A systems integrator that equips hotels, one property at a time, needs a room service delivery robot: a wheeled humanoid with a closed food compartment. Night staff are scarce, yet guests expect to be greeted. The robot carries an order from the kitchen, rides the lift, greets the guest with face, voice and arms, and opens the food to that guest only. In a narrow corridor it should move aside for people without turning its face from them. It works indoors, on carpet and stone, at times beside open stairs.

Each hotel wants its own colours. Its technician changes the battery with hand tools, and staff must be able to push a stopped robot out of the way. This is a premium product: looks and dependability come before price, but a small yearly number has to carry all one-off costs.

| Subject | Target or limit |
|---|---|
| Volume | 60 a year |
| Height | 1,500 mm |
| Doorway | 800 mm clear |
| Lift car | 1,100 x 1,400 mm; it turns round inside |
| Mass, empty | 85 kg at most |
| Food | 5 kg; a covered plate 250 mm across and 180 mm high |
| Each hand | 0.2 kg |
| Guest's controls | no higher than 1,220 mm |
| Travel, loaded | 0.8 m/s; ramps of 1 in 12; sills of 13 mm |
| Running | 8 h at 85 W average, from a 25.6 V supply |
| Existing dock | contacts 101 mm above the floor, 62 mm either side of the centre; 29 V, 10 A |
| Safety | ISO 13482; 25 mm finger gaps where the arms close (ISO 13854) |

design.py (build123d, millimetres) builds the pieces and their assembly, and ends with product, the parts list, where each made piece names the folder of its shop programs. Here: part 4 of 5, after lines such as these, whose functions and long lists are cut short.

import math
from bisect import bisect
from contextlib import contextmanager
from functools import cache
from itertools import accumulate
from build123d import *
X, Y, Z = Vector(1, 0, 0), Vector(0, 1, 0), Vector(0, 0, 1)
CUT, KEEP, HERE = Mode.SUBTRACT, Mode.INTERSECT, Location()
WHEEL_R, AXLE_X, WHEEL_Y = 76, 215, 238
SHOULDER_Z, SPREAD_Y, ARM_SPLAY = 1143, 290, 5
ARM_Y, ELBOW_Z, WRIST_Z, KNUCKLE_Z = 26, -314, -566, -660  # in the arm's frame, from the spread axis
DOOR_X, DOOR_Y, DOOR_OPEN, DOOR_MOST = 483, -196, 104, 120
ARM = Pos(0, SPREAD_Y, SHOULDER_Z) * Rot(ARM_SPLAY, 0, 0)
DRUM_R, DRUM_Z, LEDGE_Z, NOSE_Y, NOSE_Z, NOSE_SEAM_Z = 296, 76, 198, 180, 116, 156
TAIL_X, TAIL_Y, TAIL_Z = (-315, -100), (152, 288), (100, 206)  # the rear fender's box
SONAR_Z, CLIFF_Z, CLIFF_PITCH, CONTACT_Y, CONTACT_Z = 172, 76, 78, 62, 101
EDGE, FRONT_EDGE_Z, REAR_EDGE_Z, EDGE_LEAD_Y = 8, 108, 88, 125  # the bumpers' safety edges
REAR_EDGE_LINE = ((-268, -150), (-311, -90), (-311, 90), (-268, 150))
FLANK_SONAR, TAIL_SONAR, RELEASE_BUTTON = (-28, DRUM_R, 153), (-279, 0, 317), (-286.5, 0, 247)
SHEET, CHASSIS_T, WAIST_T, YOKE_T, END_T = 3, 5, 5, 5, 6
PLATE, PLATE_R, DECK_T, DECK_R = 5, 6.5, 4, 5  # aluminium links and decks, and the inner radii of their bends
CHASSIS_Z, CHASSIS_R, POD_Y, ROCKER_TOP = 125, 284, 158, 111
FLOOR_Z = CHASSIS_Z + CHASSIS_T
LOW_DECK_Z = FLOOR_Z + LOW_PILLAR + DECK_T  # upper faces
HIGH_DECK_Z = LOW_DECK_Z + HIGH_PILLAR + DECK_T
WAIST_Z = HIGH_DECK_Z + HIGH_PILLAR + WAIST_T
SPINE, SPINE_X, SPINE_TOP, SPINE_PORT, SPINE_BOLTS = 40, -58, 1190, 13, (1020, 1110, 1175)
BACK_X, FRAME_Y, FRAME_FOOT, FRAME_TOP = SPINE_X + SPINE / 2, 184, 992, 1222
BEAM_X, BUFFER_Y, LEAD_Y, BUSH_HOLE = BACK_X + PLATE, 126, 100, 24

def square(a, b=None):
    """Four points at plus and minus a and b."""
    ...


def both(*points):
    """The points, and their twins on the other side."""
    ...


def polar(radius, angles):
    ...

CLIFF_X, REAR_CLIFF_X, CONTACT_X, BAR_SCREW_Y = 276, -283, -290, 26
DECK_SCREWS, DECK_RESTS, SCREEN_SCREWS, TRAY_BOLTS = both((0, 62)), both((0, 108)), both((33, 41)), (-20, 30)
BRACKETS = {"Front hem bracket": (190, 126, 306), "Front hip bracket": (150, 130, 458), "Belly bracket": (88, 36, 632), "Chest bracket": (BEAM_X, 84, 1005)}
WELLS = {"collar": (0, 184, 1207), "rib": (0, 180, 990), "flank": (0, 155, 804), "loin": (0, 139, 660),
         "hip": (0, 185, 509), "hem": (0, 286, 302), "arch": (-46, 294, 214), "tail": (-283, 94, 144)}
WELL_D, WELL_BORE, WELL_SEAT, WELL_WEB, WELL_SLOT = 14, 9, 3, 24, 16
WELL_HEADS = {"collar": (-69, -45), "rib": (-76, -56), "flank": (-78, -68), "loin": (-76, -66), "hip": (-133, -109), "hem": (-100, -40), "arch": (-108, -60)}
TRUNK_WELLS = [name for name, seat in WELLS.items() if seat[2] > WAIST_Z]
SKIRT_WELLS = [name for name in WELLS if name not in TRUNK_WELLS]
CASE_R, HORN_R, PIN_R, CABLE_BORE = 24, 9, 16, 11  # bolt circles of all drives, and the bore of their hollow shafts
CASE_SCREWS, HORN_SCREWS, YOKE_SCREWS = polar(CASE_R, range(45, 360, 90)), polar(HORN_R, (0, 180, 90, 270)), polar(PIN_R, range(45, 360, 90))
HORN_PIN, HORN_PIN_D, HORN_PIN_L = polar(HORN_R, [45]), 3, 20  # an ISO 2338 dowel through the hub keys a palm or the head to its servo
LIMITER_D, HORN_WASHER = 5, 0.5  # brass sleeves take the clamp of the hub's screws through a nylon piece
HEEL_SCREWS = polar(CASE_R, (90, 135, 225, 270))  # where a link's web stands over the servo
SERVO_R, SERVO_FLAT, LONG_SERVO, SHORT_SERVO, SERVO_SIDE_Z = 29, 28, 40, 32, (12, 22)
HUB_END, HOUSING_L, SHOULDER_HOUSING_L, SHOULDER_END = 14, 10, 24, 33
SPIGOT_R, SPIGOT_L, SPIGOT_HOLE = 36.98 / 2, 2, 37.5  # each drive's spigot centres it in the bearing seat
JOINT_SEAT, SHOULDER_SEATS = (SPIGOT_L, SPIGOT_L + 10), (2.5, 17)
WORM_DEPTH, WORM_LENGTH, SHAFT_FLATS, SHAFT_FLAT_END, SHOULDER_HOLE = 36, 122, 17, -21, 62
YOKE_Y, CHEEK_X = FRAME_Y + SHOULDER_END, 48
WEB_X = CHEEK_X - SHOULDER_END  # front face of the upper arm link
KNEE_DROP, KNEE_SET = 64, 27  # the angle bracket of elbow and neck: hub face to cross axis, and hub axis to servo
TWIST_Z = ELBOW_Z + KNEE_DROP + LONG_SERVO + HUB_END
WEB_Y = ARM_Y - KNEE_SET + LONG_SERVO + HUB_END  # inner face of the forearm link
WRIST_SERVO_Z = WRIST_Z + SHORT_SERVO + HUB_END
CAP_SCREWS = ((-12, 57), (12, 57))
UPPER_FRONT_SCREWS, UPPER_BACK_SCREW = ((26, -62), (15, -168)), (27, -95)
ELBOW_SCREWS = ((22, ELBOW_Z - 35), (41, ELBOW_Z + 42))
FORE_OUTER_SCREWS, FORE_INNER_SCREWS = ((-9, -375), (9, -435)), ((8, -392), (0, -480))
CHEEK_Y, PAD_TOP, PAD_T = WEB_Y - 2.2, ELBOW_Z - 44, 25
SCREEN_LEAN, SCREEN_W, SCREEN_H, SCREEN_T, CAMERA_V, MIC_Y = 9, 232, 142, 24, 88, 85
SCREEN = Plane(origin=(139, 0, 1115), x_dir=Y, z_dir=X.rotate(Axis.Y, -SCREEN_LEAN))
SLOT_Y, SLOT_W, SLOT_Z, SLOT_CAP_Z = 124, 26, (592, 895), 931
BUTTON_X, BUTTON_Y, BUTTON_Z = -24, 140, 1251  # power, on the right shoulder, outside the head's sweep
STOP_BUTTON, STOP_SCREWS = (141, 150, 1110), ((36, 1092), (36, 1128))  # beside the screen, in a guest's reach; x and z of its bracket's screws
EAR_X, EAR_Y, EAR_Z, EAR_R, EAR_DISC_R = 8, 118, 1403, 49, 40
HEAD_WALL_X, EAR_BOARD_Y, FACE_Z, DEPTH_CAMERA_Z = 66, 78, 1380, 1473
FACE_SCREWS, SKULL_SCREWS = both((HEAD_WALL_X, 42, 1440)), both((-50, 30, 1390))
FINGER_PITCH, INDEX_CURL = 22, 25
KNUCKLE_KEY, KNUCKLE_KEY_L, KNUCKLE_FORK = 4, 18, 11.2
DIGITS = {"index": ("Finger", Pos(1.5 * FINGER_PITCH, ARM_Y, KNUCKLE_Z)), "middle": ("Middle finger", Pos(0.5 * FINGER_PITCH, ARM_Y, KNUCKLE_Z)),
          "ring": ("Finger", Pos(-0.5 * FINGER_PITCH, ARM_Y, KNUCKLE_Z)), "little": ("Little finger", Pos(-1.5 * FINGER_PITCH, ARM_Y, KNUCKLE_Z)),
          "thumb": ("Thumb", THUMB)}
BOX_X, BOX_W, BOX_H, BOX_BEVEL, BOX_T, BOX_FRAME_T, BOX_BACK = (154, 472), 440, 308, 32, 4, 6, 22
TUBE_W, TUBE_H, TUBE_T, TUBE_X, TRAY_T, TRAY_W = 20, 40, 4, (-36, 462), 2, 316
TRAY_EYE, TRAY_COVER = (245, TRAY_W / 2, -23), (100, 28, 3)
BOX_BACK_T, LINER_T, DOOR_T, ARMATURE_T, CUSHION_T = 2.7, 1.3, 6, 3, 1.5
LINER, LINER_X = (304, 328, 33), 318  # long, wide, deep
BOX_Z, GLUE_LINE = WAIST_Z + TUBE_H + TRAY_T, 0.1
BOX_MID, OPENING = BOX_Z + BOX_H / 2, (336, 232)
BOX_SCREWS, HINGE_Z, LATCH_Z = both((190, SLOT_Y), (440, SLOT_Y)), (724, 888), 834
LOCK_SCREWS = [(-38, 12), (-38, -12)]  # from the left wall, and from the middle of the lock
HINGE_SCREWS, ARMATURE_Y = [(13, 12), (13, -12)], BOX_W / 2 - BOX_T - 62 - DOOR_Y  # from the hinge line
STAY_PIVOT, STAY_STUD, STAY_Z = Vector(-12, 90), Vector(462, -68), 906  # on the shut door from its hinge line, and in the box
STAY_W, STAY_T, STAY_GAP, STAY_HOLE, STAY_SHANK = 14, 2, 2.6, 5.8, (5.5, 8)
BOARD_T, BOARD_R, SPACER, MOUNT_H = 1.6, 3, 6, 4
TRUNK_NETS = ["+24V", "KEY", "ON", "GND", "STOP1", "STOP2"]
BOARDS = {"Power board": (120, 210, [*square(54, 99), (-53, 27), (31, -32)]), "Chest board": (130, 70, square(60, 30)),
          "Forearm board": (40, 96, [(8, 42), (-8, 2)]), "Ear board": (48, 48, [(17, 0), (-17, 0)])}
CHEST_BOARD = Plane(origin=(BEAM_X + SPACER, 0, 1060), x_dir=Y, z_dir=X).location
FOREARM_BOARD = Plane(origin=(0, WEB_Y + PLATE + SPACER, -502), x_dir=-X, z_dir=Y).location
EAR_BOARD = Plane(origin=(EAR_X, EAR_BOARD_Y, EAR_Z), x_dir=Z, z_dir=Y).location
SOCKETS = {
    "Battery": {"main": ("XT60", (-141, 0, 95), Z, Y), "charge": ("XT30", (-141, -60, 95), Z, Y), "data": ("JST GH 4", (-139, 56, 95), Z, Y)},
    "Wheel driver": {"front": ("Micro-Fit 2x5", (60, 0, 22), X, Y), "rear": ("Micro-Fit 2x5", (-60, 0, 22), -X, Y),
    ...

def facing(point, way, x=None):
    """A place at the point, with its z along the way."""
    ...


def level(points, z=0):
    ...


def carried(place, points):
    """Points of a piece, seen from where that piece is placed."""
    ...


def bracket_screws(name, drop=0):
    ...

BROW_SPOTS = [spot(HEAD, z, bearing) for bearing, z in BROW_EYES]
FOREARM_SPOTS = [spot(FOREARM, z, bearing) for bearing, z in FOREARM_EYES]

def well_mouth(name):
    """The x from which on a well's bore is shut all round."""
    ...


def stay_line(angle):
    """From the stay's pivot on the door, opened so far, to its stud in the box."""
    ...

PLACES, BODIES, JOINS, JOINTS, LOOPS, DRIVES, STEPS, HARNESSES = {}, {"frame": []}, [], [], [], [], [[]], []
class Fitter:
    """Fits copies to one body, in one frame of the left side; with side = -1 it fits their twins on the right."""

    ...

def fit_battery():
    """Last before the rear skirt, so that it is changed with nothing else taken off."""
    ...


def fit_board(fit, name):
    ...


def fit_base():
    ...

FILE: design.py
def fit_shoulder_drive(case, shaft_fit, name):
    """A worm gearmotor behind a plate, and in front of it the hollow shaft in two bearings."""
    face = Pos(0, 0, -PLATE)
    case.step(motor := [case.copy("Shoulder gearmotor", face), shaft_fit.copy("Shoulder gearmotor sleeve", face)], -Z, 30)
    with case.bench(name + " bearings", Z, 90):
        shaft = shaft_fit.put("Shoulder shaft")
        case.bearing(6805, SHOULDER_SEATS[1], shaft_fit, -Z, shaft)
        shaft_fit.put("Shoulder spacer", Pos(0, 0, SHOULDER_SEATS[0] + 7), -Z, 90)
        case.put("Shoulder housing", way=-Z, travel=90)
        case.bearing(6805, SHOULDER_SEATS[0], shaft_fit, -Z, shaft)
        shaft_fit.put("Shoulder spacer", face, -Z, 90)
    case.screws("Screw M4x40", level(CASE_SCREWS, SHOULDER_HOUSING_L), Z)
    shaft_fit.screws("Shaft nut", [(0, 0, -PLATE - WORM_DEPTH - 1)], -Z, 15)
    return motor, shaft


def fit_servo(fixed, servo, screws, name, body, span, rated, speed, about=Z):
    """A servo on its plate, with housing, bearing and hub; gives the fitter on the hub's face."""
    length = LONG_SERVO if servo == "Long servo" else SHORT_SERVO
    moving, twin = fixed.at(body=body), Rot(0, 0, -90)
    fixed.step(motor := [fixed.copy(servo), moving.copy(servo + " output", twin=twin)], Z, 20)
    fixed.screws("Screw M4x12", level(screws, -PLATE), -Z)
    face, horn = fixed.at(Pos(0, 0, length)), moving.at(Pos(0, 0, length))
    with face.bench(name + " bearing", Z, 15):
        hub = horn.put("Joint hub", twin=twin)
        face.bearing(3805, JOINT_SEAT[0], horn, -Z, hub, 20)
        if servo == "Short servo":
            horn.put("Hub pin", Pos(*HORN_PIN[0], (SPIGOT_L + HUB_END - HORN_PIN_L) / 2), travel=20, press=hub)
        face.put("Joint housing", travel=20)
    face.screws("Screw M4x16", level(CASE_SCREWS, HOUSING_L), Z)
    horn.put("Bore liner", travel=20)
    fixed.axis(name, moving, span, motor, rated, 2 * rated, speed, about, servo == "Long servo")
    return horn.at(Pos(0, 0, HUB_END))


def fit_on_hub(hub, piece, place=HERE, screws=HORN_SCREWS):
    hub.put(piece, place, travel=20)
    hub.screws("Screw M3x22", level(screws, PLATE), Z)


def fit_limiters(hub, host, screws):
    """Knurled sleeves, heat-set into a nylon piece from the side of its hub."""
    hub.step(names := [hub.copy("Compression limiter", Pos(*p)) for p in screws], -Z, 10)
    JOINS.extend([name, host, "press"] for name in names)


def fit_limiter_screws(hub, screws, travel):
    hub.screws("Hub washer", level(screws, PLATE), Z, travel)
    hub.screws("Screw M3x22", level(screws, PLATE + HORN_WASHER), Z, travel)


CROSS_SERVO = facing((KNEE_SET, 0, KNEE_DROP), -X, -Z)  # on the angle bracket


def fit_hand(palm):
    for name, (piece, knuckle) in DIGITS.items():
        fixed, curl = palm.at(knuckle), INDEX_CURL * (name == "index" and palm.side < 0)
        joint = f"{palm.hand} {name}" + " finger" * (name != "thumb")
        moving = fixed.at(Rot(-curl, 0, 0), joint)
        with fixed.bench(joint, -Z, 45):
            fixed.step(motor := [fixed.copy("Finger servo"), moving.copy("Finger servo shaft")], Z)
            moving.put(piece, way=Vector(0, 1, -2).normalized(), travel=25, twin=Rot(0, 0, 180))
            moving.put("Knuckle key", way=X, travel=22)
            for way in (X, -X):
                moving.screws("Knuckle screw", [way * KNUCKLE_KEY_L / 2], way, 8)
        fixed.screws("Screw M2x6", [(0, -8, 13)], -Y, 20)
        fixed.axis(joint, moving, [-curl, 70 - curl], motor, 0.1, 0.25, 60, -X)


def fit_stop_button(fit):
    """After the left swing drive, which comes in from the front, and before the arm, which hides the screws."""
    with fit.bench("stop bracket", [Y * -4, X * 120]):
        bracket = fit.put("Stop bracket")
        fit.inserts(bracket, [(x, FRAME_Y - PLATE, z) for x, z in STOP_SCREWS], Y)
        fit.put("Stop button", facing(STOP_BUTTON, X, Y), X)
        fit.screws("Button nut", [Vector(STOP_BUTTON) - X * 6], -X, 60)
    fit.screws("Screw M4x12", [(x, FRAME_Y, z) for x, z in STOP_SCREWS], Y)


def fit_arm(side):
    fit = Fitter(side=side)
    hand = fit.hand
    swing, yoke = fit.at(facing((0, FRAME_Y, SHOULDER_Z), Y, -Z)), fit.at(Pos(0, SPREAD_Y, SHOULDER_Z), hand + " shoulder")
    motor, shaft = fit_shoulder_drive(swing, swing.at(body=yoke.body), hand + " swing")
    swing.axis(hand + " shoulder swing", yoke, [-30, 120], motor, 15, 30, 45, -Z)
    if side > 0:
        fit_stop_button(fit)
    foot = YOKE_Y + YOKE_T - SPREAD_Y
    angle = yoke.put("* shoulder yoke", way=Y)
    JOINS.append([yoke.put("Spring pin", facing((0, foot, -PIN_R), Y), Y, 15, press=shaft), angle, "press"])
    yoke.screws("Screw M4x10", [(x, foot, z) for x, z in YOKE_SCREWS], Y)
    upper, knee, fore, palm = (fit.at(ARM, f"{hand} {link}") for link in ("upper arm", "elbow", "forearm", "hand"))
    with yoke.bench(hand + " arm", [X * -4, Y * 150]):
        upper.put("* upper arm link")
        twist = upper.at(facing((0, ARM_Y, TWIST_Z), -Z, -Y))
        hub = fit_servo(twist, "Long servo", [(y, -x) for x, y in HEEL_SCREWS], hand + " arm twist", knee.body, [-60, 60], 3, 60)
        spread = facing((WEB_X, 0, 0), X, -Z)
        motor, shaft = fit_shoulder_drive(upper.at(spread), yoke.at(spread), hand + " spread")
        yoke.axis(hand + " shoulder spread", upper, [-ARM_SPLAY, 70], motor, 12, 30, 45, X)
        fit_on_hub(hub, "Angle bracket")
        hub = fit_servo(hub.at(CROSS_SERVO), "Long servo", CASE_SCREWS, hand + " elbow", fore.body, [0, 90], 5, 60, -Z)
        with hub.bench(hand + " forearm", Z, 40):
            hub.put("Forearm link", Rot(0, 0, 180))
            wrist = fore.at(facing((0, ARM_Y, WRIST_SERVO_Z), -Z, X))
            horn = fit_servo(wrist, "Short servo", [(y, -x) for x, y in HEEL_SCREWS], hand + " wrist", palm.body, [-80, 80], 1, 90)
            board_place = Plane(FOREARM_BOARD)
            fit_board(Fitter(fore.body, facing(fore.point(board_place.origin), fore.way(Y), X * -side)), "Forearm board")
        hub.screws("Screw M3x22", level(HORN_SCREWS, PLATE), Z)
        with palm.bench(hand + " palm", -Z, 60):
            fit_limiters(horn, palm.put("* palm"), HORN_SCREWS[:2])
        fit_limiter_screws(horn, HORN_SCREWS[:2], 110)
        fit_hand(palm)
        knee.put("* elbow back", way=-X)
        knee.screws("Screw M3x8", [(-SERVO_FLAT - 2.5, ARM_Y - KNEE_SET + z, ELBOW_Z) for z in SERVO_SIDE_Z], -X, 30)
        knee.put("* elbow front", way=X)
        knee.screws("Shell screw", [(-2.5, y, z) for y, z in ELBOW_SCREWS], -X, 60)
        upper.put("* upper arm front", way=X)
        upper.screws("Link screw", [(WEB_X - PLATE, y, z) for y, z in UPPER_FRONT_SCREWS], -X)
        upper.put("* upper arm back", way=-X, travel=80)
        upper.screws("Screw M3x8", [(WEB_X - PLATE - 2.5, *UPPER_BACK_SCREW), (-SERVO_FLAT - 2.5, ARM_Y, TWIST_Z - SERVO_SIDE_Z[1])], -X, 80)
        with fore.bench(hand + " cuff", Y):
            shell = fore.put("* forearm outer")
            fore.put("* forearm lens", way=-Y, glue=shell)
            for place in FOREARM_SPOTS:
                fore.at(place).put("Forearm window", Pos(0, 0, -2), travel=10, glue=shell)
        fore.screws("Link screw", [(x, WEB_Y, z) for x, z in FORE_OUTER_SCREWS], -Y)
        with fore.bench(hand + " inner cuff", -Y, 100):
            shell = fore.put("* forearm inner")
            fore.put("Elbow pad", Pos(0, 0, PAD_TOP - PAD_T / 2), X, twin=Rot(180, 0, 0), glue=shell)
        fore.screws("Screw M3x8", [(x, WEB_Y - 2.5, z) for x, z in FORE_INNER_SCREWS], -Y, 90)
    JOINS.append([yoke.put("Spring pin", facing((CHEEK_X + YOKE_T, 0, -PIN_R), X), X, 15, press=shaft), angle, "press"])
    yoke.screws("Screw M4x10", [(CHEEK_X + YOKE_T, y, z) for y, z in YOKE_SCREWS], X)
    yoke.put("Shoulder cap", facing((0, -SPREAD_Y, 0), Y, -Z), travel=180)
    yoke.screws("Bracket screw", [(x, foot, z) for x, z in CAP_SCREWS], Y, 140)


def fit_chest_and_head():
    fit = Fitter()
    fit.put("Shoulder beam", Pos(0, 0, SHOULDER_Z), X)
    fit.screws("Screw M5x10", [(BACK_X - 3.5, 0, z) for z in SPINE_BOLTS], -X, 50)
    hub = fit_servo(fit.at(facing((0, 0, FRAME_TOP), Z, -Y)), "Long servo", CASE_SCREWS, "neck turn", "neck", [-60, 60], 1.5, 60)
    fit_board(fit.at(CHEST_BOARD), "Chest board")
    for side in (1, -1):
        fit_arm(side)
    screen = fit.at(SCREEN.location)
    with fit.bench("screen", [Z * -6, X * 120]):
        fit.put("Screen bracket")
        screen.put("Screen")
        screen.screws("Screw M4x12", level(square(37.5), -SCREEN_T - PLATE), -Z)
        screen.put("Chest camera", Pos(0, CAMERA_V, -SCREEN_T))
        screen.screws("Screw M3x10", [(x, CAMERA_V, -SCREEN_T - PLATE) for x in (30, -30)], -Z)
    fit.screws("Screw M4x10", level(SCREEN_SCREWS, FRAME_TOP), Z)
    with fit.bench("shoulder deck", Z):
        deck = fit.put("Shoulder deck")
        fit.put("Neck sleeve", Pos(0, 0, 1246), glue=deck)
        fit.put("Power button", Pos(BUTTON_X, -BUTTON_Y, BUTTON_Z))
        fit.screws("Button nut", [(BUTTON_X, -BUTTON_Y, BUTTON_Z - 6)], -Z, 35)
        screen.put("Camera window", Pos(0, CAMERA_V + 3, -2), travel=10, glue=deck)
    fit.screws("Bracket screw", level(DECK_SCREWS, FRAME_TOP - PLATE), -Z, 260, [X * 200])
    fit_on_hub(hub, "Angle bracket")
    hub = fit_servo(hub.at(CROSS_SERVO), "Short servo", CASE_SCREWS, "neck nod", "head", [-15, 15], 2, 40)
    skull_fit = Fitter("head")
    with skull_fit.bench("head frame", [Y * 6, Z * 100]):
        fit_limiters(hub, skull_fit.put("Head frame"), HORN_SCREWS)
        for unit, z, screws in (("Face display", FACE_Z, (46, 20)), ("Depth camera", DEPTH_CAMERA_Z, (30, 0))):
            skull_fit.put(unit, Pos(HEAD_WALL_X, 0, z), X)
            skull_fit.screws("Screw M3x8", both((HEAD_WALL_X - 3, screws[0], z + screws[1])), -X)
        for side in (1, -1):
            ear = Fitter("head", EAR_BOARD, side)
            ear.put("Ear board")
            ear.screws("Shell screw", level(BOARDS["Ear board"][2], BOARD_T), Z)
    fit_limiter_screws(hub, HORN_SCREWS, 26)
    with skull_fit.bench("face", X):
        face = skull_fit.put("Face shell")
        skull_fit.put("Visor", way=X, glue=face)
        for k, place in enumerate(BROW_SPOTS):
            skull_fit.at(place).put("Camera window" if k < 3 else "Sensor window", Pos(0, 0, -1), travel=10, glue=face)
    skull_fit.screws("Shell screw", [Vector(p) - X * 3 for p in FACE_SCREWS], -X)
    with skull_fit.bench("head shell", -X, 200):
        shell = skull_fit.put("Head shell")
        for side in (1, -1):
            ear = Fitter("head", facing((EAR_X, EAR_Y, EAR_Z), Y), side)
            ear.put("Ear disc", glue=ear.put("Ear ring", glue=shell))
    skull_fit.screws("Shell screw", [Vector(p) - X * 2.5 for p in SKULL_SCREWS], -X, 80)


def fit_front_shell(shell, brackets, wells, inside, outside):
    fit = Fitter()
    with fit.bench(shell.lower(), X, 500):
        name = fit.put(shell)
        for piece, way in (*((piece, -X) for piece in inside), *outside):
            fit.put(piece, way=way, travel=100, glue=name)
        for bracket in brackets:
            fit.inserts(fit.put(bracket, way=[X * -2, Z * -60] if "hem" in bracket else -X, travel=100, glue=name), bracket_screws(bracket), -X)
        for side in (fit, Fitter(side=-1)):
            for well in (well for well in wells if WELLS[well][0] == 0):
                side.inserts(side.put(f"* {well} boss", way=-Y, travel=20, glue=name), [WELLS[well]], -X)
    for bracket in brackets:
        plate = {"Belly bracket": WAIST_T, "Chest bracket": PLATE}.get(bracket, DECK_T)
        fit.screws("Screw M4x12", [Vector(p) - X * plate for p in bracket_screws(bracket)], -X, BRACKETS[bracket][0] + 300)


def fit_rear_shell(shell, wells, outside=()):
    fit, sides = Fitter(), [Fitter(side=side) for side in (1, -1)]
    with fit.bench(shell.lower(), -X, 500):
        name = fit.put(shell)
        for side in sides:
            for well in wells:
                side.put(f"* {well} well", way=-Y if well in WELL_HEADS else X, travel=30, glue=name)
        for piece, place, way in outside:
            fit.put(piece, place, way, glue=name)
    seats = both(*(WELLS[well] for well in wells))
    fit.screws("Screw M4x10", [(x - WELL_SEAT, y, z) for x, y, z in seats], -X, 200)
    for side in sides:
        for well in wells:
            _, y, z = WELLS[well]
            side.put("Well plug", facing((well_mouth(well) + 0.2, y, z), X), -X, 80, press=f"{side.hand.title()} {well} well-1")


def fit_bolts(fit, heads, way, grip, screw="Sunk screw M3x12", nut="Cap nut M3", travel=20):
    """Countersunk screws right through a plastic sheet, with washers and nuts behind it."""
    fit.screws(screw, heads, way)
    fit.screws("Washer M3", [Vector(p) - way * grip for p in heads], -way, travel)
    fit.screws(nut, [Vector(p) - way * (grip + 1) for p in heads], -way, travel)


def fit_lug(fit, piece, way, *hosts):
    with fit.bench(piece.lower(), way):
        lug = fit.put(piece)
        fit.inserts(lug, [(0, 0, STAY_GAP)], -Z, 20)
    JOINS.extend([lug, host, "glue"] for host in hosts)


def fit_stay(pivot, stud):
    along = stay_line(DOOR_OPEN).normalized()
    Fitter("stay", facing(pivot.point(), Z, along)).put("Door stay", way=-Y, travel=40)
    for end in (stud, pivot):
        end.screws("Stay screw", [(0, 0, STAY_GAP)], -Z, 20)
    JOINTS.append({"name": "stay", "type": "hinge", "on": "door", "moves": "stay", "at": pivot.point(), "axis": [0, 0, 1]})
    LOOPS.append({"between": ["stay", "frame"], "type": "slot", "at": stud.point(), "axis": [0, 0, 1], "along": stud.way(along)})


BOX_SOCKET = facing((BOX_X[0] - GLUE_LINE - BOX_BACK, SLOT_Y, LATCH_Z), -X, Y)


def fit_box():
    fit, face = Fitter(), BOX_X[1] + BOX_FRAME_T
    for k, side in enumerate((1, -1), 1):
        fit.put("Tube cap", Pos(TUBE_X[1], SLOT_Y * side, WAIST_Z + TUBE_H / 2), X, 20, press=f"Tray arm-{k}")
    tray = fit.put("Tray", under := Pos(0, 0, BOX_Z - TRAY_T))
    for side in (1, -1):
        Fitter(frame=under, side=side).put("Tray cover", facing(TRAY_EYE, Y, X), Y, 20, glue=tray)
    door = Fitter("door", Pos(DOOR_X, DOOR_Y, 0) * Rot(0, 0, -DOOR_OPEN))
    pivot, stud = door.at(Pos(STAY_PIVOT + Z * STAY_Z)), fit.at(Pos(STAY_STUD + Z * STAY_Z))
    with fit.bench("box", X, 340):
        shell = fit.put("Box shell", Pos(0, 0, BOX_MID))
        frame = fit.put("Box frame", facing((BOX_X[1], 0, BOX_MID), X, Y), X, glue=shell)
        fit_lug(stud, "Roof lug", [Vector(-5, 0, -5), X * -340], frame, shell)
        fit.put("Door lock", Pos(BOX_X[1], BOX_W / 2 - BOX_T, LATCH_Z), -X, 340)
        fit.screws("Sunk screw M3x12", [(face, BOX_W / 2 - BOX_T + y, LATCH_Z + z) for y, z in LOCK_SCREWS], X)
        for z in HINGE_Z:
            fit.step([fit.copy("Hinge leaf", Pos(DOOR_X, DOOR_Y, z)), door.copy("Hinge flap", Pos(0, 0, z))], X)
        fit_bolts(fit, [(face + 2, DOOR_Y + y, z + step) for z in HINGE_Z for y, step in HINGE_SCREWS], X, BOX_FRAME_T + 2, travel=340)
        fit.put("Box back", facing((BOX_X[0] - GLUE_LINE, 0, BOX_MID), -X, -Y), -X, glue=shell)
        fit.put("Box socket", BOX_SOCKET, -X, 20)
        fit.at(BOX_SOCKET).screws("Socket nut", [(0, 0, -BOX_BACK_T)], -Z, 360)
    fit.screws("Sunk screw M4x10", level(BOX_SCREWS, BOX_Z + BOX_T), Z, 70, [X * 340])
    fit.put("Box liner", facing((LINER_X, 0, BOX_Z + BOX_T + LINER[2]), -Z, X), [Z * 60, X * 340], rests=shell)
    panel = door.put("Door", Pos(0, 0, BOX_MID), X)
    fit_bolts(door, [(-2, y, z + step) for z in HINGE_Z for y, step in HINGE_SCREWS], -X, DOOR_T + 2)
    door.put("Armature cushion", facing((0, ARMATURE_Y, LATCH_Z), -X), -X)
    door.put("Lock plate", Pos(-CUSHION_T, ARMATURE_Y, LATCH_Z), -X)
    fit_bolts(door, [(-ARMATURE_T - CUSHION_T, ARMATURE_Y, LATCH_Z)], -X, ARMATURE_T + CUSHION_T + DOOR_T, "Sunk screw M3x16", "Lock nut M3")
    JOINTS.append({"name": "door", "type": "hinge", "on": "frame", "moves": "door", "at": [DOOR_X, DOOR_Y, BOX_MID], "axis": [0, 0, 1],
                   "range": [DOOR_OPEN - DOOR_MOST, DOOR_OPEN], "holds_by": ["Hinge leaf-1", "Hinge flap-1"]})
    fit_lug(pivot, "Door lug", -X, panel)
    fit_stay(pivot, stud)


def fit_robot():
    fit_base()
    fit_chest_and_head()
    fit_front_shell("Chest shell", ("Belly bracket", "Chest bracket"), TRUNK_WELLS, pair("slot liner"), [("Belly cover", X)])
    fit_front_shell("Front skirt", ("Front hem bracket", "Front hip bracket"), SKIRT_WELLS, ["Speaker grille"],
                    [("Front waist trim", Z), ("Left front petal", Y), ("Right front petal", -Y), *((collar, X) for collar in pair("sensor collar"))])
    Fitter().put("Grille cloth", way=X, glue="Speaker grille-1")
    fit_box()
    fit_rear_shell("Back shell", TRUNK_WELLS)
    fit_battery()
    other_side = Pos(0, 0, 2 * FLANK_SONAR[2]) * Rot(180, 0, 0)
    fit_rear_shell("Rear skirt", SKIRT_WELLS, [("Rear waist trim", HERE, Z), ("Sonar horn", HERE, Y), ("Sonar horn", other_side, -Y),
                                               ("Left rear petal", HERE, Y), ("Right rear petal", HERE, -Y)])


# ================================================================ wiring
# Free lengths of each harness, from station to station.
CUTS = {"Left front motor": [240], "Left rear motor": [245], "Left CAN": [95, 115], "Left side sensors": [95, 100, 115, 112, 72],
        "Left floor sensor": [100, 130], "Left driver supply": [105, 70, 80, 60, 70], "Right front motor": [240], "Right rear motor": [245],
        "Right CAN": [95, 115], "Right side sensors": [95, 100, 115, 112, 72], "Right floor sensor": [100, 130],
        "Right driver supply": [105, 70, 80, 60, 65], "Sonar": [150], "Hub": [110, 70], "Front bumper": [65, 90, 105],
        "Rear bumper": [72, 86, 60, 100, 80, 110], "Dock": [56, 110, 210], "Charging": [135], "Battery": [170], "Battery data": [115],
        "Brake release": [165], "Status": [210], "Rear sonar": [205, 85], "Computer supply": [205], "Router supply": [305, 105, 130], "Patch": [150],
        "Left sensors": [170, 105, 115, 52, 115, 135], "Right sensors": [290, 165, 52, 115, 135], "Speaker": [195, 70],
        "Trunk": [345, 335, 125, 220, 260, 125, 125, 160, 145, 170, 210], "Screen supply": [160], "Chest camera": [85], "Stop button": [205],
        "Power button": [130, 65], "Box feed": [175, 300], "Lock": [140, 125, 52], "Neck feed": [85, 105], "Neck": [195, 195, 155, 39, 135, 41, 90, 41],
        "Depth camera": [115], "Left ear": [120], "Right ear": [120], "Left arm feed": [145], "Left shoulder": [175, 205, 260, 75],
        "Left upper arm": [95], "Left twist": [60, 175], "Left elbow": [220, 70, 90], "Left wrist": [75],
        "Left hand": [150, 110, 100, 90, 90, 100, 90], "Right arm feed": [145], "Right shoulder": [175, 205, 260, 75], "Right upper arm": [95],
        "Right twist": [60, 175], "Right elbow": [220, 70, 90], "Right wrist": [75], "Right hand": [160, 110, 100, 90, 90, 100, 90]}


def cores(size, amps, *nets):
    """Silicone wires from pin 1 on: supply and return, which carry the amps, then the signals."""
    colours = ("red", "black", "yellow", "green")
    return [(net, k + 1, f"{size} silicone {colours[k]}", amps if k < 2 else 0.05) for k, net in enumerate(nets)]


def heavy(size, amps, net):
    """A pair for XT plugs, whose pin 1 is minus."""
    return [("GND", 1, f"{size} silicone black", amps), (net, 2, f"{size} silicone red", amps)]


def servo_bus(size, amps, rail="VARM"):
    return cores(size, amps, rail, "GND") + RS485[1:]


RS485 = cores("AWG26", 0.05, None, "GND", "A", "B")[1:]
SENSOR = cores("AWG28", 0.1, "+5V", "GND", "TX", "RX")
CONTACT = cores("AWG28", 0.01, "EDGE", "GND")
LOCK_CABLE = {"kind": "4x0.14 PUR sensor cable, white", "d": 3.2,
              "cores": [[net, str(k), str(k), colour, 0.2] for k, (net, colour) in enumerate((("LOCK", "brown"), ("SHUT", "white"), ("GND", "blue"), ("COMMON", "black")), 1)]}
USB = {"kind": "USB robot cable", "d": 2.6, "amps": 1.2}
PATCH = {"kind": "Cat6 slim patch cable", "d": 3.6}
MOTOR_CORES = [("U", "brown 0.5 mm2", 2.5), ("V", "black 0.5 mm2", 2.5), ("W", "grey 0.5 mm2", 2.5), ("BRAKE+", "orange", 0.3), ("BRAKE-", "violet", 0.3),
               ("+5V", "red", 0.1), ("GND", "blue", 0.1), ("ENC+", "yellow", 0.02), ("ENC-", "green", 0.02), ("NTC", "white", 0.01)]
MOTOR_CABLE = {"kind": "10-core screened robot cable, three of 0.5 and seven of 0.14 mm2", "d": 5.6,
               "cores": [[net, str(k), str(k), colour, amps] for k, (net, colour, amps) in enumerate(MOTOR_CORES, 1)]}
TRUNK_CORES = (("AWG22", "orange", 1.1), ("AWG24", "brown", 0.05), ("AWG24", "white", 0.05), ("AWG22", "black", 1.1), ("AWG24", "yellow", 0.06), ("AWG24", "violet", 0.06))


def socket(copy, name, **words):
    piece, number = copy.rsplit("-", 1)
    fit, (by, mouth, out, row) = Fitter(frame=PLACES[piece][int(number) - 1]), SOCKETS[piece][name]
    return {"on": copy, "by": by, "at": fit.point(mouth), "out": fit.way(out), "row": fit.way(row), "keyed": "label", **words}


def header(board_copy, ref, **words):
    return {"board": board_copy, "ref": ref, "keyed": "label", **words}


def on_body(body, piece):
    return next(name for name in BODIES[body] if name.rsplit("-", 1)[0] == piece)


def tie(fit, copy, point, along=Z):
    return {"tie": copy, "at": fit.point(point), "along": fit.way(along)}


def insert_after(steps, copy, new):
    for k, step in enumerate(steps):
        if copy in step.get("put", ()):
            steps.insert(k + 1, new)
        insert_after(step.get("steps", []), copy, new)


def mount(fit, host, point, up, along, bundle=2.7):
    """A tie on a mount, which is stuck to its host as soon as that is fitted."""
    name = fit.copy("Tie mount", facing(point, up, along))
    JOINS.append([name, host, "glue"])
    insert_after(STEPS[0], host, {"put": [name], "from": fit.way(up), "travel": 8})
    return tie(fit, name, Vector(point) + up * (MOUNT_H + bundle / 2 + 0.2), along)


def harness(name, after, fit, stations, ways, links, cover=None):
    """stations: ends and holds; ways: their names, and points of the fitter between them; links: from, to, and a cable or wires."""
    cuts, runs = iter(CUTS.get(name, ())), []
    for first, *rest in ways:
        via, points = [first], []
        for item in rest:
            if isinstance(item, str):
                via, points = [*via, next(cuts, 0), *points, item], []
            else:
                points.append(fit.point(item))
        runs.append({"via": via, "cover": cover} if cover else via)
    HARNESSES.append({
        "name": name, "after": after, "runs": runs,
        "ends": {key: s for key, s in stations.items() if "along" not in s}, "holds": {key: s for key, s in stations.items() if "along" in s},
        "wires": [[net, f"{a}.{pin + sum(shift)}", f"{b}.{pin}", size, amps] for a, b, kind, *shift in links if isinstance(kind, list) for net, pin, size, amps in kind],
        "cables": [kind | {"from": a, "to": b} for a, b, kind, *_ in links if isinstance(kind, dict)]})


def lead(name, after, fit, start, way, end, kind, cover="twisted"):
    """A harness with two ends; its way lists points and holds."""
    holds = {f"t{k}": item for k, item in enumerate(way) if isinstance(item, dict)}
    harness(name, after, fit, {"a": start, "b": end} | holds, [["a", *(f"t{k}" if isinstance(item, dict) else item for k, item in enumerate(way)), "b"]],
            [("a", "b", kind)], cover if isinstance(kind, list) else None)

def wire_base():
    fit, chassis, control, power, computer = Fitter(), "Chassis plate-1", "Motion controller-1", "Power board-1", "Navigation computer-1"
    hub = "Sensor hub-1"
    for k, side in enumerate((Fitter(), Fitter(side=-1)), 1):
        hand, driver = side.hand.title(), f"Wheel driver-{k}"
        for end, x, way in (("front", AXLE_X, [(AXLE_X, LEAD_Y, 140), (195, 106, 174), (140, 135, 174), (104, 170, 156)]),
                            ("rear", -AXLE_X, [(-AXLE_X, LEAD_Y, 138), (-200, 108, 174), (-165, 124, 178), (-125, 142, 163), (-98, 171, 154)])):
            motor = {"on": f"Wheel gearmotor-{k + 2 * (x < 0)}", "by": "lead", "at": side.point((x, LEAD_Y - 3, WHEEL_R + 28.5)), "out": [0, 0, 1]}
            lead(f"{hand} {end} motor", control, side, motor, way, socket(driver, end), MOTOR_CABLE)
        lead(f"{hand} CAN", control, side, socket(control, side.hand + " can"),
             [(102, 62, 174), mount(side, chassis, (86, 112, FLOOR_Z), Z, Y), (72, 146, 168), (54, 172, 184)], socket(driver, "can"),
             cores("AWG26", 0.1, "ENABLE", "GND", "CANH", "CANL"))
        harness(f"{hand} side sensors", "@nose panel", side,
                {"control": socket(control, side.hand + " side"), "eyes": socket(f"Side sensor-{k}", "out"), "sonar": socket(f"Sonar-{k}", "out"),
                 "t1": mount(side, chassis, (116, 110, FLOOR_Z), Z, Y, 3.2), "t2": mount(side, chassis, (82, 195, FLOOR_Z), Z, Y, 3.2),
                 "t3": mount(side, chassis, (-4, 221, FLOOR_Z), Z, -X, 2.3)},
                [["control", (125, 62, 174), "t1", "t2"], ["t2", (72, 228, 156), (54, 254, 178), "eyes"],
                 ["t2", (68, 225, 138), "t3", (-25, 238, 146), (-28, 256, 153), "sonar"]],
                [("control", "eyes", SENSOR), ("control", "sonar", SENSOR, 4)], "twisted")
        lead(f"{hand} floor sensor", "@nose panel", side, socket(hub, side.hand), [mount(side, chassis, (0, 130, CHASSIS_Z), -Z, Y, 2.3)],
             socket(f"Floor sensor-{k}", "out"), SENSOR)
        harness(f"{hand} driver supply", "High pillar-4", side,
                {"rail": header(power, f"J{k + 1}"), "free": header(power, f"J{k + 10}"), "power": socket(driver, "power"), "release": socket(driver, "release"),
                 "t": mount(side, "Low deck-1", (-86, 126, LOW_DECK_Z), Z, Y, 5), "y": {"at": side.point((-64, 170, 226)), "along": [0, 0, -1]}},
                [["rail", (-95, 72, 314), (-88, 104, 292), "t"], ["free", (-90, 90, 298), (-87, 106, 286), "t"], ["t", (-78, 158, 262), "y"], ["y", "power"], ["y", "release"]],
                [("rail", "power", heavy("AWG18", 5, "V" + hand.upper())), ("free", "release", cores("AWG24", 0.6, "FREE", "GND"))], "twisted")
    lead("Sonar", "@nose panel", fit, socket(control, "sonar"), [(152, 10, 178), (210, 4, 174)], socket("Sonar-3", "out"), SENSOR)
    lead("Hub", "@front bumper", fit, socket(control, "hub"), [(167, 30, 142), (168, 30, 122), (150, 27, 112), mount(fit, chassis, (105, 20, CHASSIS_Z), -Z, -X)],
         socket(hub, "can"), cores("AWG26", 0.1, "+24V", "GND", "CANH", "CANL"))
    harness("Front bumper", "@front bumper", fit,
            {"control": socket(control, "cliff"), "eyes": socket("Cliff sensor bar-1", "out"), "t": mount(fit, chassis, (215, -4, FLOOR_Z), Z, X),
             "edge": {"on": "Front safety edge-1", "by": "lead", "at": [DRUM_R + 2, 0, FRONT_EDGE_Z], "out": [-1, 0, 0], "row": [0, 1, 0], "pitch": 1}},
            [["control", "t"], ["t", (251, -2, 137), (261, -1, 120), "eyes"], ["t", (254, 2, 139), (266, 3, 122), (278, 1, 109), "edge"]],
            [("control", "eyes", SENSOR), ("control", "edge", CONTACT, 4)], "twisted")
    (x0, y0), (x1, y1) = REAR_EDGE_LINE[2:]
    edge = [round(x0 + (x1 - x0) * (EDGE_LEAD_Y - y0) / (y1 - y0), 1), EDGE_LEAD_Y, REAR_EDGE_Z]
    harness("Rear bumper", "@rear bumper", fit,
            {"hub": socket(hub, "rear"), "eyes": socket("Cliff sensor bar-2", "out", after="Cliff sensor bar-2"), "beacon": socket("Charging block-1", "beacon"),
             "edge": {"on": "Rear safety edge-1", "by": "lead", "at": edge, "out": [1, 0, 0], "row": [0, 0, 1], "pitch": 1},
             "t0": mount(fit, chassis, (-100, 36, CHASSIS_Z), -Z, -X, 3.5),
             "t1": mount(fit, chassis, (-176, 62, CHASSIS_Z), -Z, -X, 3.5), "t2": mount(fit, chassis, (-236, 62, CHASSIS_Z), -Z, -X, 3.5)},
            [["hub", "t0", "t1", "t2"], ["t2", (-256, 60, 116), (-262, 44, 102), (-268, 8, 100), "eyes"], ["t2", (-256, 58, 117), (-259, 42, 107), (-261, 21, 105), "beacon"],
             ["t2", (-256, 66, 116), (-261, 84, 102), (-263, 116, 90), "edge"]],
            [("hub", "eyes", SENSOR), ("hub", "beacon", SENSOR, 4), ("hub", "edge", CONTACT, 8)], "twisted")
    contacts = {"on": "Charging block-1", "by": "lead", "at": [CONTACT_X + 16, -48, CONTACT_Z], "out": [1, 0, 0], "row": [0, 0, 1], "pitch": 3}
    lead("Dock", power, fit, contacts,
         [(-261, -60, 103), mount(fit, "Rear bumper-1", (-262, -WELLS["tail"][1], CONTACT_Z + 12), -Z, -Y, 5.8), (-259, -122, 114), (-256, -132, 134),
          mount(fit, "Right rear fender-1", (-246, -TAIL_Y[0], 182), Y, Z, 5.8), (-225, -104, 248), (-222, -100, 268), (-218, -92, 310), (-204, -84, 322)],
         header(power, "J7"), heavy("AWG16", 8, "DOCK"))
    lead("Charging", "Battery-1", fit, socket("Battery-1", "charge"), [(-221, -60, 266), (-219, -56, 306), (-204, -52, 320)],
         header(power, "J8"), heavy("AWG16", 8, "CHARGE"))
    lead("Battery", "Battery-1", fit, socket("Battery-1", "main"), [(-222, 0, 266), (-224, 0, 320), (-208, 0, 340), (-192, 0, 322)],
         header(power, "J1"), heavy("AWG12", 19.5, "BAT"), None)
    lead("Battery data", "Battery-1", fit, socket("Battery-1", "data"), [(-219, 56, 264), (-214, 56, 294), (-200, 56, 300)], header(power, "J9"), RS485)
    lead("Brake release", power, fit, socket("Release button-1", "out"), [(-242, 14, 246), (-230, 56, 246), (-224, 64, 266), (-216, 70, 294), (-200, 74, 300)],
         header(power, "J10"), cores("AWG24", 1.2, "PUSH", "FREE"))
    lead("Status", "Router-1", fit, header(power, "J14"), [(-100, -28, 380), (-110, -30, 438), (-102, -30, 458)], socket(computer, "status"), RS485)
    lead("Rear sonar", "Router-1", fit, socket("Sonar-4", "out"),
         [(-242, 10, 326), (-215, 36, 385), (-160, 66, 424), mount(fit, "High deck-1", (-128, 66, HIGH_DECK_Z - DECK_T), -Z, X, 2.3), (-110, 52, 426), (-106, 47, 452)],
         socket(computer, "tail"), SENSOR)
    lead("Computer supply", "Router-1", fit, header(power, "J5"), [(-100, 30, 380), (-110, 30, 438), (-102, 30, 458)],
         socket(computer, "power"), cores("AWG22", 1, "+24V", "GND"))
    lead("Router supply", "Router-1", fit, header(power, "J6"),
         [(-100, -43, 380), (-108, -46, 436), (-100, -90, 452), mount(fit, "High deck-1", (-40, -146, HIGH_DECK_Z), Z, X),
          mount(fit, "High deck-1", (60, -146, HIGH_DECK_Z), Z, X), (100, -110, 448)], socket("Router-1", "power"), cores("AWG24", 0.4, "+12V", "GND"))
    lead("Patch", "Router-1", fit, socket(computer, "net"), [(52, -46, 534), (82, -36, 542), (110, -26, 516)], socket("Router-1", "computer"), PATCH)
    harness("Left sensors", "Router-1", fit,
            {"lidar": socket("Lidar-1", "out"), "eye": socket("Skirt sensor-1", "out"), "c1": socket(computer, "lidar"), "c2": socket(computer, "left skirt"),
             "t0": mount(fit, "Low deck-1", (128, 120, LOW_DECK_Z), Z, -X, 4.4),
             "t1": tie(fit, "High pillar-1", (60, 110.6, 345)), "t2": tie(fit, "High pillar-1", (60, 110.6, 395))},
            [["lidar", (192, 14, 284), (168, 96, 276), "t0"], ["eye", (165, 156, 316), (156, 130, 278), "t0"], ["t0", (72, 114, 305), "t1", "t2"],
             ["t2", (30, 113, 425), (17, 104, 452), "c1"], ["t2", (20, 120, 420), (-5, 106, 450), "c2"]],
            [("c1", "lidar", cores("AWG26", 0.4, "+5V", "GND", "TX", "RX")), ("c2", "eye", SENSOR)], "tape")
    right = Fitter(side=-1)
    harness("Right sensors", "Router-1", right,
            {"host": socket(control, "host", after="@nose panel"), "eye": socket("Skirt sensor-2", "out"), "c1": socket(computer, "base"), "c2": socket(computer, "right skirt"),
             "t1": tie(right, "High pillar-2", (60, 110.6, 345)), "t2": tie(right, "High pillar-2", (60, 110.6, 395))},
            [["host", (110, 24, 196), (106, 105, 222), (112, 124, 264), (70, 114, 312), "t1"], ["eye", (150, 158, 318), (76, 122, 314), "t1"], ["t1", "t2"],
             ["t2", (30, 113, 425), (17, 104, 452), "c1"], ["t2", (20, 120, 420), (-5, 106, 450), "c2"]],
            [("c1", "host", cores("AWG24", 0.2, "+24V", "GND", "CANH", "CANL")), ("c2", "eye", SENSOR)], "tape")
    lead("Speaker", "Router-1", fit, socket(computer, "audio"), [(-29, 104, 452), (-28, 108, 418), (10, 90, 385),
         mount(fit, "Speaker-1", (56, 50, 365), -X, -Y, 3.3), (36, 14, 365)], socket("Speaker-1", "in"),
         cores("AWG22", 2, "SPK+", "SPK-"))


def wire_trunk():
    fit, chest, computer, screen = Fitter(), "Chest board-1", "Navigation computer-1", "Screen-1"
    trunk = [(net, k, f"{size} silicone {colour}", amps) for k, (net, (size, colour, amps)) in enumerate(zip(TRUNK_NETS, TRUNK_CORES), 1)]
    harness("Trunk", "@screen", fit,
            {"power": header("Power board-1", "J4"), "bus": socket(computer, "bus"), "router": socket("Router-1", "screen"),
             "chest": header(chest, "J1"), "servos": header(chest, "J2"), "screen": socket(screen, "net"),
             "rail": header("Power board-1", "J13"), "arms": header(chest, "J9"),
             "under": mount(fit, "Waist plate-1", (SPINE_X, 0, WAIST_Z - WAIST_T), -Z, X, 8.6)}
            | {f"t{k}": tie(fit, "Spine-1", (BACK_X + 5.6, 0, z)) for k, z in enumerate((680, 800, 920))},
            [["power", (-102, 10, 380), (-108, 8, 440), (-100, 4, 560), "under"], ["rail", (-102, -10, 380), (-108, -8, 440), (-100, -4, 560), "under"],
             ["under", (-14, 0, 615), "t0"], ["bus", (28, -20, 550), (-10, -12, 615), "t0"],
             ["router", (95, 10, 520), (30, 14, 575), (-12, 10, 620), "t0"], ["t0", "t1", "t2"],
             ["t2", (-14, 0, 975), (14, 0, 1008), (14, 0, 1030), "chest"], ["t2", (-16, -18, 980), (0, -33, 1024), "servos"],
             ["t2", (-12, 22, 975), (22, 22, 1004), (20, 18, 1032), "arms"], ["t2", (0, -8, 970), (45, -12, 1030), (78, 2, 1047), "screen"]],
            [("power", "chest", trunk), ("rail", "arms", heavy("AWG14", 8.2, "VARM")), ("bus", "servos", RS485), ("router", "screen", PATCH)], "braid")
    lead("Screen supply", "@screen", fit, header(chest, "J6"), [(20, 32, 1085), (85, 76, 1068)], socket(screen, "power"), cores("AWG22", 0.7, "+24V", "GND"))
    lead("Chest camera", "Chest camera-1", fit.at(SCREEN.location), socket(screen, "camera"), [(80, 46, -46), (80, 64, -55), (80, 82, -46)],
         socket("Chest camera-1", "out"), USB)
    lead("Stop button", "@left arm", fit, header(chest, "J7"), [(0, 52, 1096), (34, 98, 1102), (48, 134, 1108), (76, 150, 1110)],
         socket("Stop button-1", "out"), cores("AWG24", 0.05, "+24V", "STOP1", "+24V", "STOP2"))
    right = Fitter(side=-1)
    lead("Power button", "@shoulder deck", right, header(chest, "J8"),
         [(0, 52, 1096), (-20, 84, 1130), mount(right, "Shoulder beam-1", (BEAM_X, 112, 1168), X, Z, 3.2)],
         socket("Power button-1", "out"), cores("AWG24", 0.05, "KEY", "ON"))
    back, wall = fit.at(BOX_SOCKET), BOX_W / 2 - BOX_T
    lead("Box feed", "@box", fit, socket(computer, "door"),
         [(44, 36, 560), (44, 34, 610), mount(fit, "Waist plate-1", (34, 74, WAIST_Z), Z, Y, 3.4), (30, 102, 660), (30, 104, 780), (48, 120, 826), (75, SLOT_Y, LATCH_Z)],
         {"on": "Box socket-1", "by": "M8 4", "at": back.point((0, 0, 1.5)), "out": back.way(Z), "row": back.way(X)}, LOCK_CABLE)
    # The potted lock's own cable, bedded in food-grade silicone along the wall.
    lead("Lock", "Socket nut-1", fit, {"on": "Box socket-1", "by": "mould", "at": back.point((0, 0, -12)), "out": back.way(-Z)},
         [(166, 134, LATCH_Z), (182, 196, LATCH_Z), *({"by": "glue", "on": "Box shell-1", "at": [x, wall - 1.8, LATCH_Z], "along": [1, 0, 0]} for x in (220, 340))],
         {"on": "Door lock-1", "by": "lead", "at": [BOX_X[1] - 82, wall - 4, LATCH_Z], "out": [-1, 0, 0]}, LOCK_CABLE)


def wire_head():
    fit, turn, nod, face = Fitter(), on_body("frame", "Long servo"), on_body("neck", "Short servo"), "Face display-1"
    lead("Neck feed", "Chest board-1", fit, header("Chest board-1", "J5"),
         [(-2, -27, 1098), mount(fit, "Shoulder beam-1", (BEAM_X, -36, 1150), X, Z), (-20, -46, 1195), (-17, -49, 1222), (-16, -41, 1231)],
         socket(turn, "right"), servo_bus("AWG26", 0.75, "VN"))
    harness("Neck", "@head frame", fit,
            {"turn": socket(turn, "left", after="Chest board-1"), "screen": socket("Screen-1", "head"), "nod": socket(nod, "left"),
             "board": header("Chest board-1", "J10", after="Chest board-1"), "supply": socket(face, "power"),
             "face": socket(face, "in"), "t1": mount(fit, "Shoulder beam-1", (BEAM_X, 0, 1150), X, Z, 4.8),
             "y": {"at": [0, 0, 1285], "along": [0, 0, 1]}, "t2": mount(Fitter("head"), "Head frame-1", (26, 38, 1378), -Z, X)},
            [["turn", (13, -41, 1232), (0, -48, 1234), (-10, -48, 1222), (-8, -42, 1170), (-20, -20, 1126), (-26, -4, 1130), "t1"],
             ["screen", (60, -62, 1118), (0, -14, 1112), (-24, 0, 1128), "t1"], ["t1", (-10, 0, 1185), (0, 0, 1215), (0, 0, 1260), "y"],
             ["y", (-8, -8, 1296), (-14, -17, 1303), "nod"], ["y", (-2, 14, 1302), (-14, 31, 1325), (-12, 36, 1356), "t2", "face"],
             ["board", (-2, 6, 1097), (-22, 3, 1124), "t1"], ["t2", "supply"]],
            [("turn", "nod", servo_bus("AWG26", 0.25)), ("screen", "face", USB), ("board", "supply", cores("AWG24", 1.1, "+5V", "GND"))])
    lead("Depth camera", "Ear board-2", fit, socket(face, "camera"), [(42, 0, 1406), (32, 0, 1436), (42, 0, 1465)], socket("Depth camera-1", "out"), USB)
    for k, side in enumerate((Fitter(), Fitter(side=-1)), 1):
        lead(side.hand.title() + " ear", "Ear board-2", side, socket(face, side.hand + " ear"), [(48, 34, 1398), (40, 78, 1402), (26, 95, 1403), (13, 96, 1403)],
             header(f"Ear board-{k}", "J1"), cores("AWG28", 0.15, "+5V", "GND"))


def wire_arm(side):
    """One bus from servo to servo, through the hollow shafts."""
    fit, k = Fitter(side=side), 1 if side > 0 else 2
    hand, board_copy = fit.hand.title(), f"Forearm board-{k}"
    arm, fore, after = fit.at(ARM, fit.hand + " upper arm"), fit.at(ARM, fit.hand + " forearm"), f"@{fit.hand} palm"
    swing, spread, link = f"Shoulder gearmotor-{2 * k - 1}", f"Shoulder gearmotor-{2 * k}", hand + " upper arm link-1"
    twist, elbow_servo, wrist = on_body(arm.body, "Long servo"), on_body(fit.hand + " elbow", "Long servo"), on_body(fore.body, "Short servo")
    one, other = ("left", "right")[::side]
    rear, front = ("J1", "J2")[::side]
    lead(hand + " arm feed", swing, fit, header("Chest board-1", f"J{k + 2}"), [(4, 62, 1048), (0, 112, 1020), (0, 136, 998), (0, 151, 1003)],
         socket(swing, "in"), servo_bus("AWG20", 3.8, "V" + hand[0]))
    lead(hand + " shoulder", f"@{fit.hand} arm", fit, socket(swing, "out"),
         [(8, 168, 1002), (26, 148, 1010), (0, 112, 1050), mount(fit, "Shoulder beam-1", (BEAM_X, 100, 1095), X, Z), (-12, 104, 1130), (0, 122, SHOULDER_Z),
          (0, 180, SHOULDER_Z), (0, 220, SHOULDER_Z), (-10, 231, SHOULDER_Z), tie(fit, hand + " shoulder yoke-1", (-25, YOKE_Y + YOKE_T + 1.6, SHOULDER_Z), -X),
          *carried(ARM, [(-38, -56, 8), (-36, -30, 16), (-35, 0, 24), (-35, 24, 2), (-30, 34, -45), (-10, 39, -92)]),
          mount(arm, link, (WEB_X - PLATE, 29, -124), -X, -Z) | {"after": after}, *carried(ARM, [(-6, 18, -148), (-16, 3, -142)])],
         socket(spread, "in", after=after), servo_bus("AWG22", 2.6))
    lead(hand + " upper arm", after, arm, socket(spread, "out"), [(-1, -4, -150), (-9, -16, -185), (-15, -12, -203)], socket(twist, one), servo_bus("AWG22", 1.4))
    lead(hand + " twist", after, arm, socket(twist, other),
         [(15, -13, -201), (6, -13, -178), mount(arm, link, (WEB_X - PLATE, 2, -168), -X, Y),
          (1, 23, -176), (0, ARM_Y, -196), (0, ARM_Y, -252), (-7, 18, -267), (-14, 9, -278)],
         socket(elbow_servo, one), servo_bus("AWG22", 0.95))
    lead(hand + " elbow", after, arm, socket(elbow_servo, other),
         [(16, 8, -276), (23, 5, -277), (24, -3, -287), (19, -12, -293), (6, -16, -307), (0, -5, ELBOW_Z), (0, WEB_Y, ELBOW_Z), (1, 68, -322),
          mount(fore, f"Forearm link-{k}", (6, WEB_Y + PLATE, -356), Y, -Z), (2, 64, -385), mount(fore, f"Forearm link-{k}", (-12, WEB_Y + PLATE, -420), Y, -Z),
          (-28, 63, -455), (-33, 65, -482)], header(board_copy, rear), servo_bus("AWG22", 0.45))
    lead(hand + " wrist", after, arm, header(board_copy, front), [(33, 67, -493), (43, 52, -515), (38, 42, -528)], socket(wrist, other), servo_bus("AWG22", 0.25))
    # The five small plugs go down through the wrist, and each finger is plugged before it is pushed into the palm.
    harness(hand + " hand", after, arm,
            {"board": header(board_copy, "J3"), "t1": mount(fore, f"Forearm link-{k}", (12, WEB_Y, -490), -Y, -Z, 3.8),
             "y": {"at": arm.point((0, ARM_Y, -586)), "along": arm.way(-Z)}}
            | {name: socket(f"Finger servo-{5 * k - 4 + i}", "in") for i, name in enumerate(DIGITS)},
            [["board", (14, 69, -444), (36, 63, -444), (46, 44, -446), (36, 23, -452), (17, 29, -464), "t1", (3, 30, -510), (0, ARM_Y, -525), (0, ARM_Y, -566), "y"],
             *(["y", name] for name in DIGITS)],
            [("board", name, [core], 4 * (core[1] - 1) + i) for i, name in enumerate(DIGITS) for core in cores("AWG30", 0.1, "+5V", "GND", "DATA")])


def wire_robot():
    wire_base()
    wire_trunk()
    wire_head()
    for side in (1, -1):
        wire_arm(side)


# ================================================================ pieces
WHITE, BLACK, ORANGE, RED, CORAL = "#f1ece4 paint", "#121212 paint", "#ee8640 paint", "#d8281c paint", "#ee5038 paint"
STEEL, STAINLESS, SHEET_ALU, BAR_ALU = "mild steel S235", "stainless steel 304", "aluminium 5052-H32", "aluminium 6061-T6"


def pair(*names):
    return [f"{hand} {name}" for name in names for hand in ("Left", "Right")]


# Material, finish, and the pieces that are made so.
MADE = [(STEEL, "zinc steel", ["Chassis plate", "Front axle", "Axle end plate", "Rocker", "Rocker end plate", "Rocker fork", "Waist plate", *pair("shoulder yoke")]),
        ("steel C45", "blackened steel", ["Wheel shaft", "Bearing spacer", "Rocker pin", "Knuckle key"]),
        (STAINLESS, "stainless steel", ["Door stay"]),
        ("free-cutting steel 11SMnPb30", "zinc steel", ["Low pillar", "High pillar"]),
        (BAR_ALU, "aluminium", ["Wheel pod", "Hub cap", "Shoulder housing", "Shoulder spacer", "Joint housing", "Joint hub", "Tray arm"]),
        ("aluminium 7075-T6", "aluminium", ["Shoulder shaft"]),
        ("aluminium 6063-T6", "aluminium", ["Spine"]),
        (SHEET_ALU, "aluminium", ["Low deck", "High deck", "Shoulder beam", "Screen bracket", "Angle bracket", "Forearm link", "Tray", *pair("upper arm link")]),
        ("ABS", RED, ["Front skirt", "Rear skirt"]),
        ("ABS", ORANGE, ["Chest shell", "Back shell"]),
        ("ABS", "#f1ece4 plastic", ["Hem ring", "Box shell", "Box back", "Box frame", "Box liner", "Door", "Tray cover"]),
        ("resin", "#0b0b0d smoked plastic", ["Visor"]),
        ("acrylic", "#0b0b0d plastic", ["Lidar window", "Hem band", "Ear disc"]),
        ("acrylic", "#fbfbff plastic", ["Ear ring"]),
        ("acetal (POM)", "white plastic", ["Bore liner"]),
        ("foam", "#f1ece4 rubber", ["Elbow pad"]),
        ("resin", "#fdeaf4 plastic", pair("forearm lens")),
        ("PA12", BLACK, ["Nose panel", *pair("side panel", "front fender")]),
        ("PA12", CORAL, pair("rear fender")),
        ("PA12", "#f2c21a paint", ["Stop bracket"]),
        ("PA12", RED, pair("front petal", "rear petal", "sensor collar", *(f"{name} well" for name in SKIRT_WELLS))),
        ("PA12", ORANGE, ["Shoulder cap", *pair(*(f"{name} well" for name in TRUNK_WELLS))]),
        ("PA12", WHITE, ["Front bumper", "Rear bumper", "Shoulder deck", "Neck sleeve", "Head shell", "Face shell", "Belly cover",
                         *pair("slot liner", "upper arm front", "upper arm back", "elbow front", "elbow back", "forearm outer", "forearm inner")]),
        ("PA12", "#f1ece4 plastic", ["Head frame", "Finger", "Middle finger", "Little finger", "Thumb", *pair("palm"), *BRACKETS, "Tail bracket",
                                     "Speaker grille", "Sonar horn", "Window cleat", "Door lug", "Roof lug",
                                     *pair(*(f"{name} boss" for name, seat in WELLS.items() if seat[0] == 0))]),
        ("FR4", "green plastic", list(BOARDS))]
PITCH = {2: 0.4, 3: 0.5, 4: 0.7, 5: 0.8, 8: 1.25, 10: 1.5, 16: 1, 22: 1}


def threads(d, points, way, depth, male=False):
    return [{"male": male, "d": d, "pitch": PITCH[d], "from": list(Vector(p)), "to": list(Vector(p) + way * depth)} for p in points]


def unit(bought, grams, finish="black plastic", material="ABS", tapped=()):
    return {"bought": bought, "grams": grams, "finish": finish, "material": material, **({"threads": tapped} if tapped else {})}


def servo_pieces(name, length, bought, grams):
    sides = [t for side in (1, -1) for t in threads(3, [(0, SERVO_FLAT * side, z) for z in SERVO_SIDE_Z], -Y * side, 7)]
    ends = threads(4, polar(CASE_R, range(0, 360, 45)), Z, 8) + threads(4, level(CASE_SCREWS, length), -Z, 8)
    return {name: unit(bought, grams - 30, "dark grey paint", BAR_ALU, ends + sides),
            name + " output": unit(bought, 30, "steel", "steel C45", threads(3, level(HORN_SCREWS, length + 2), -Z, 7))}
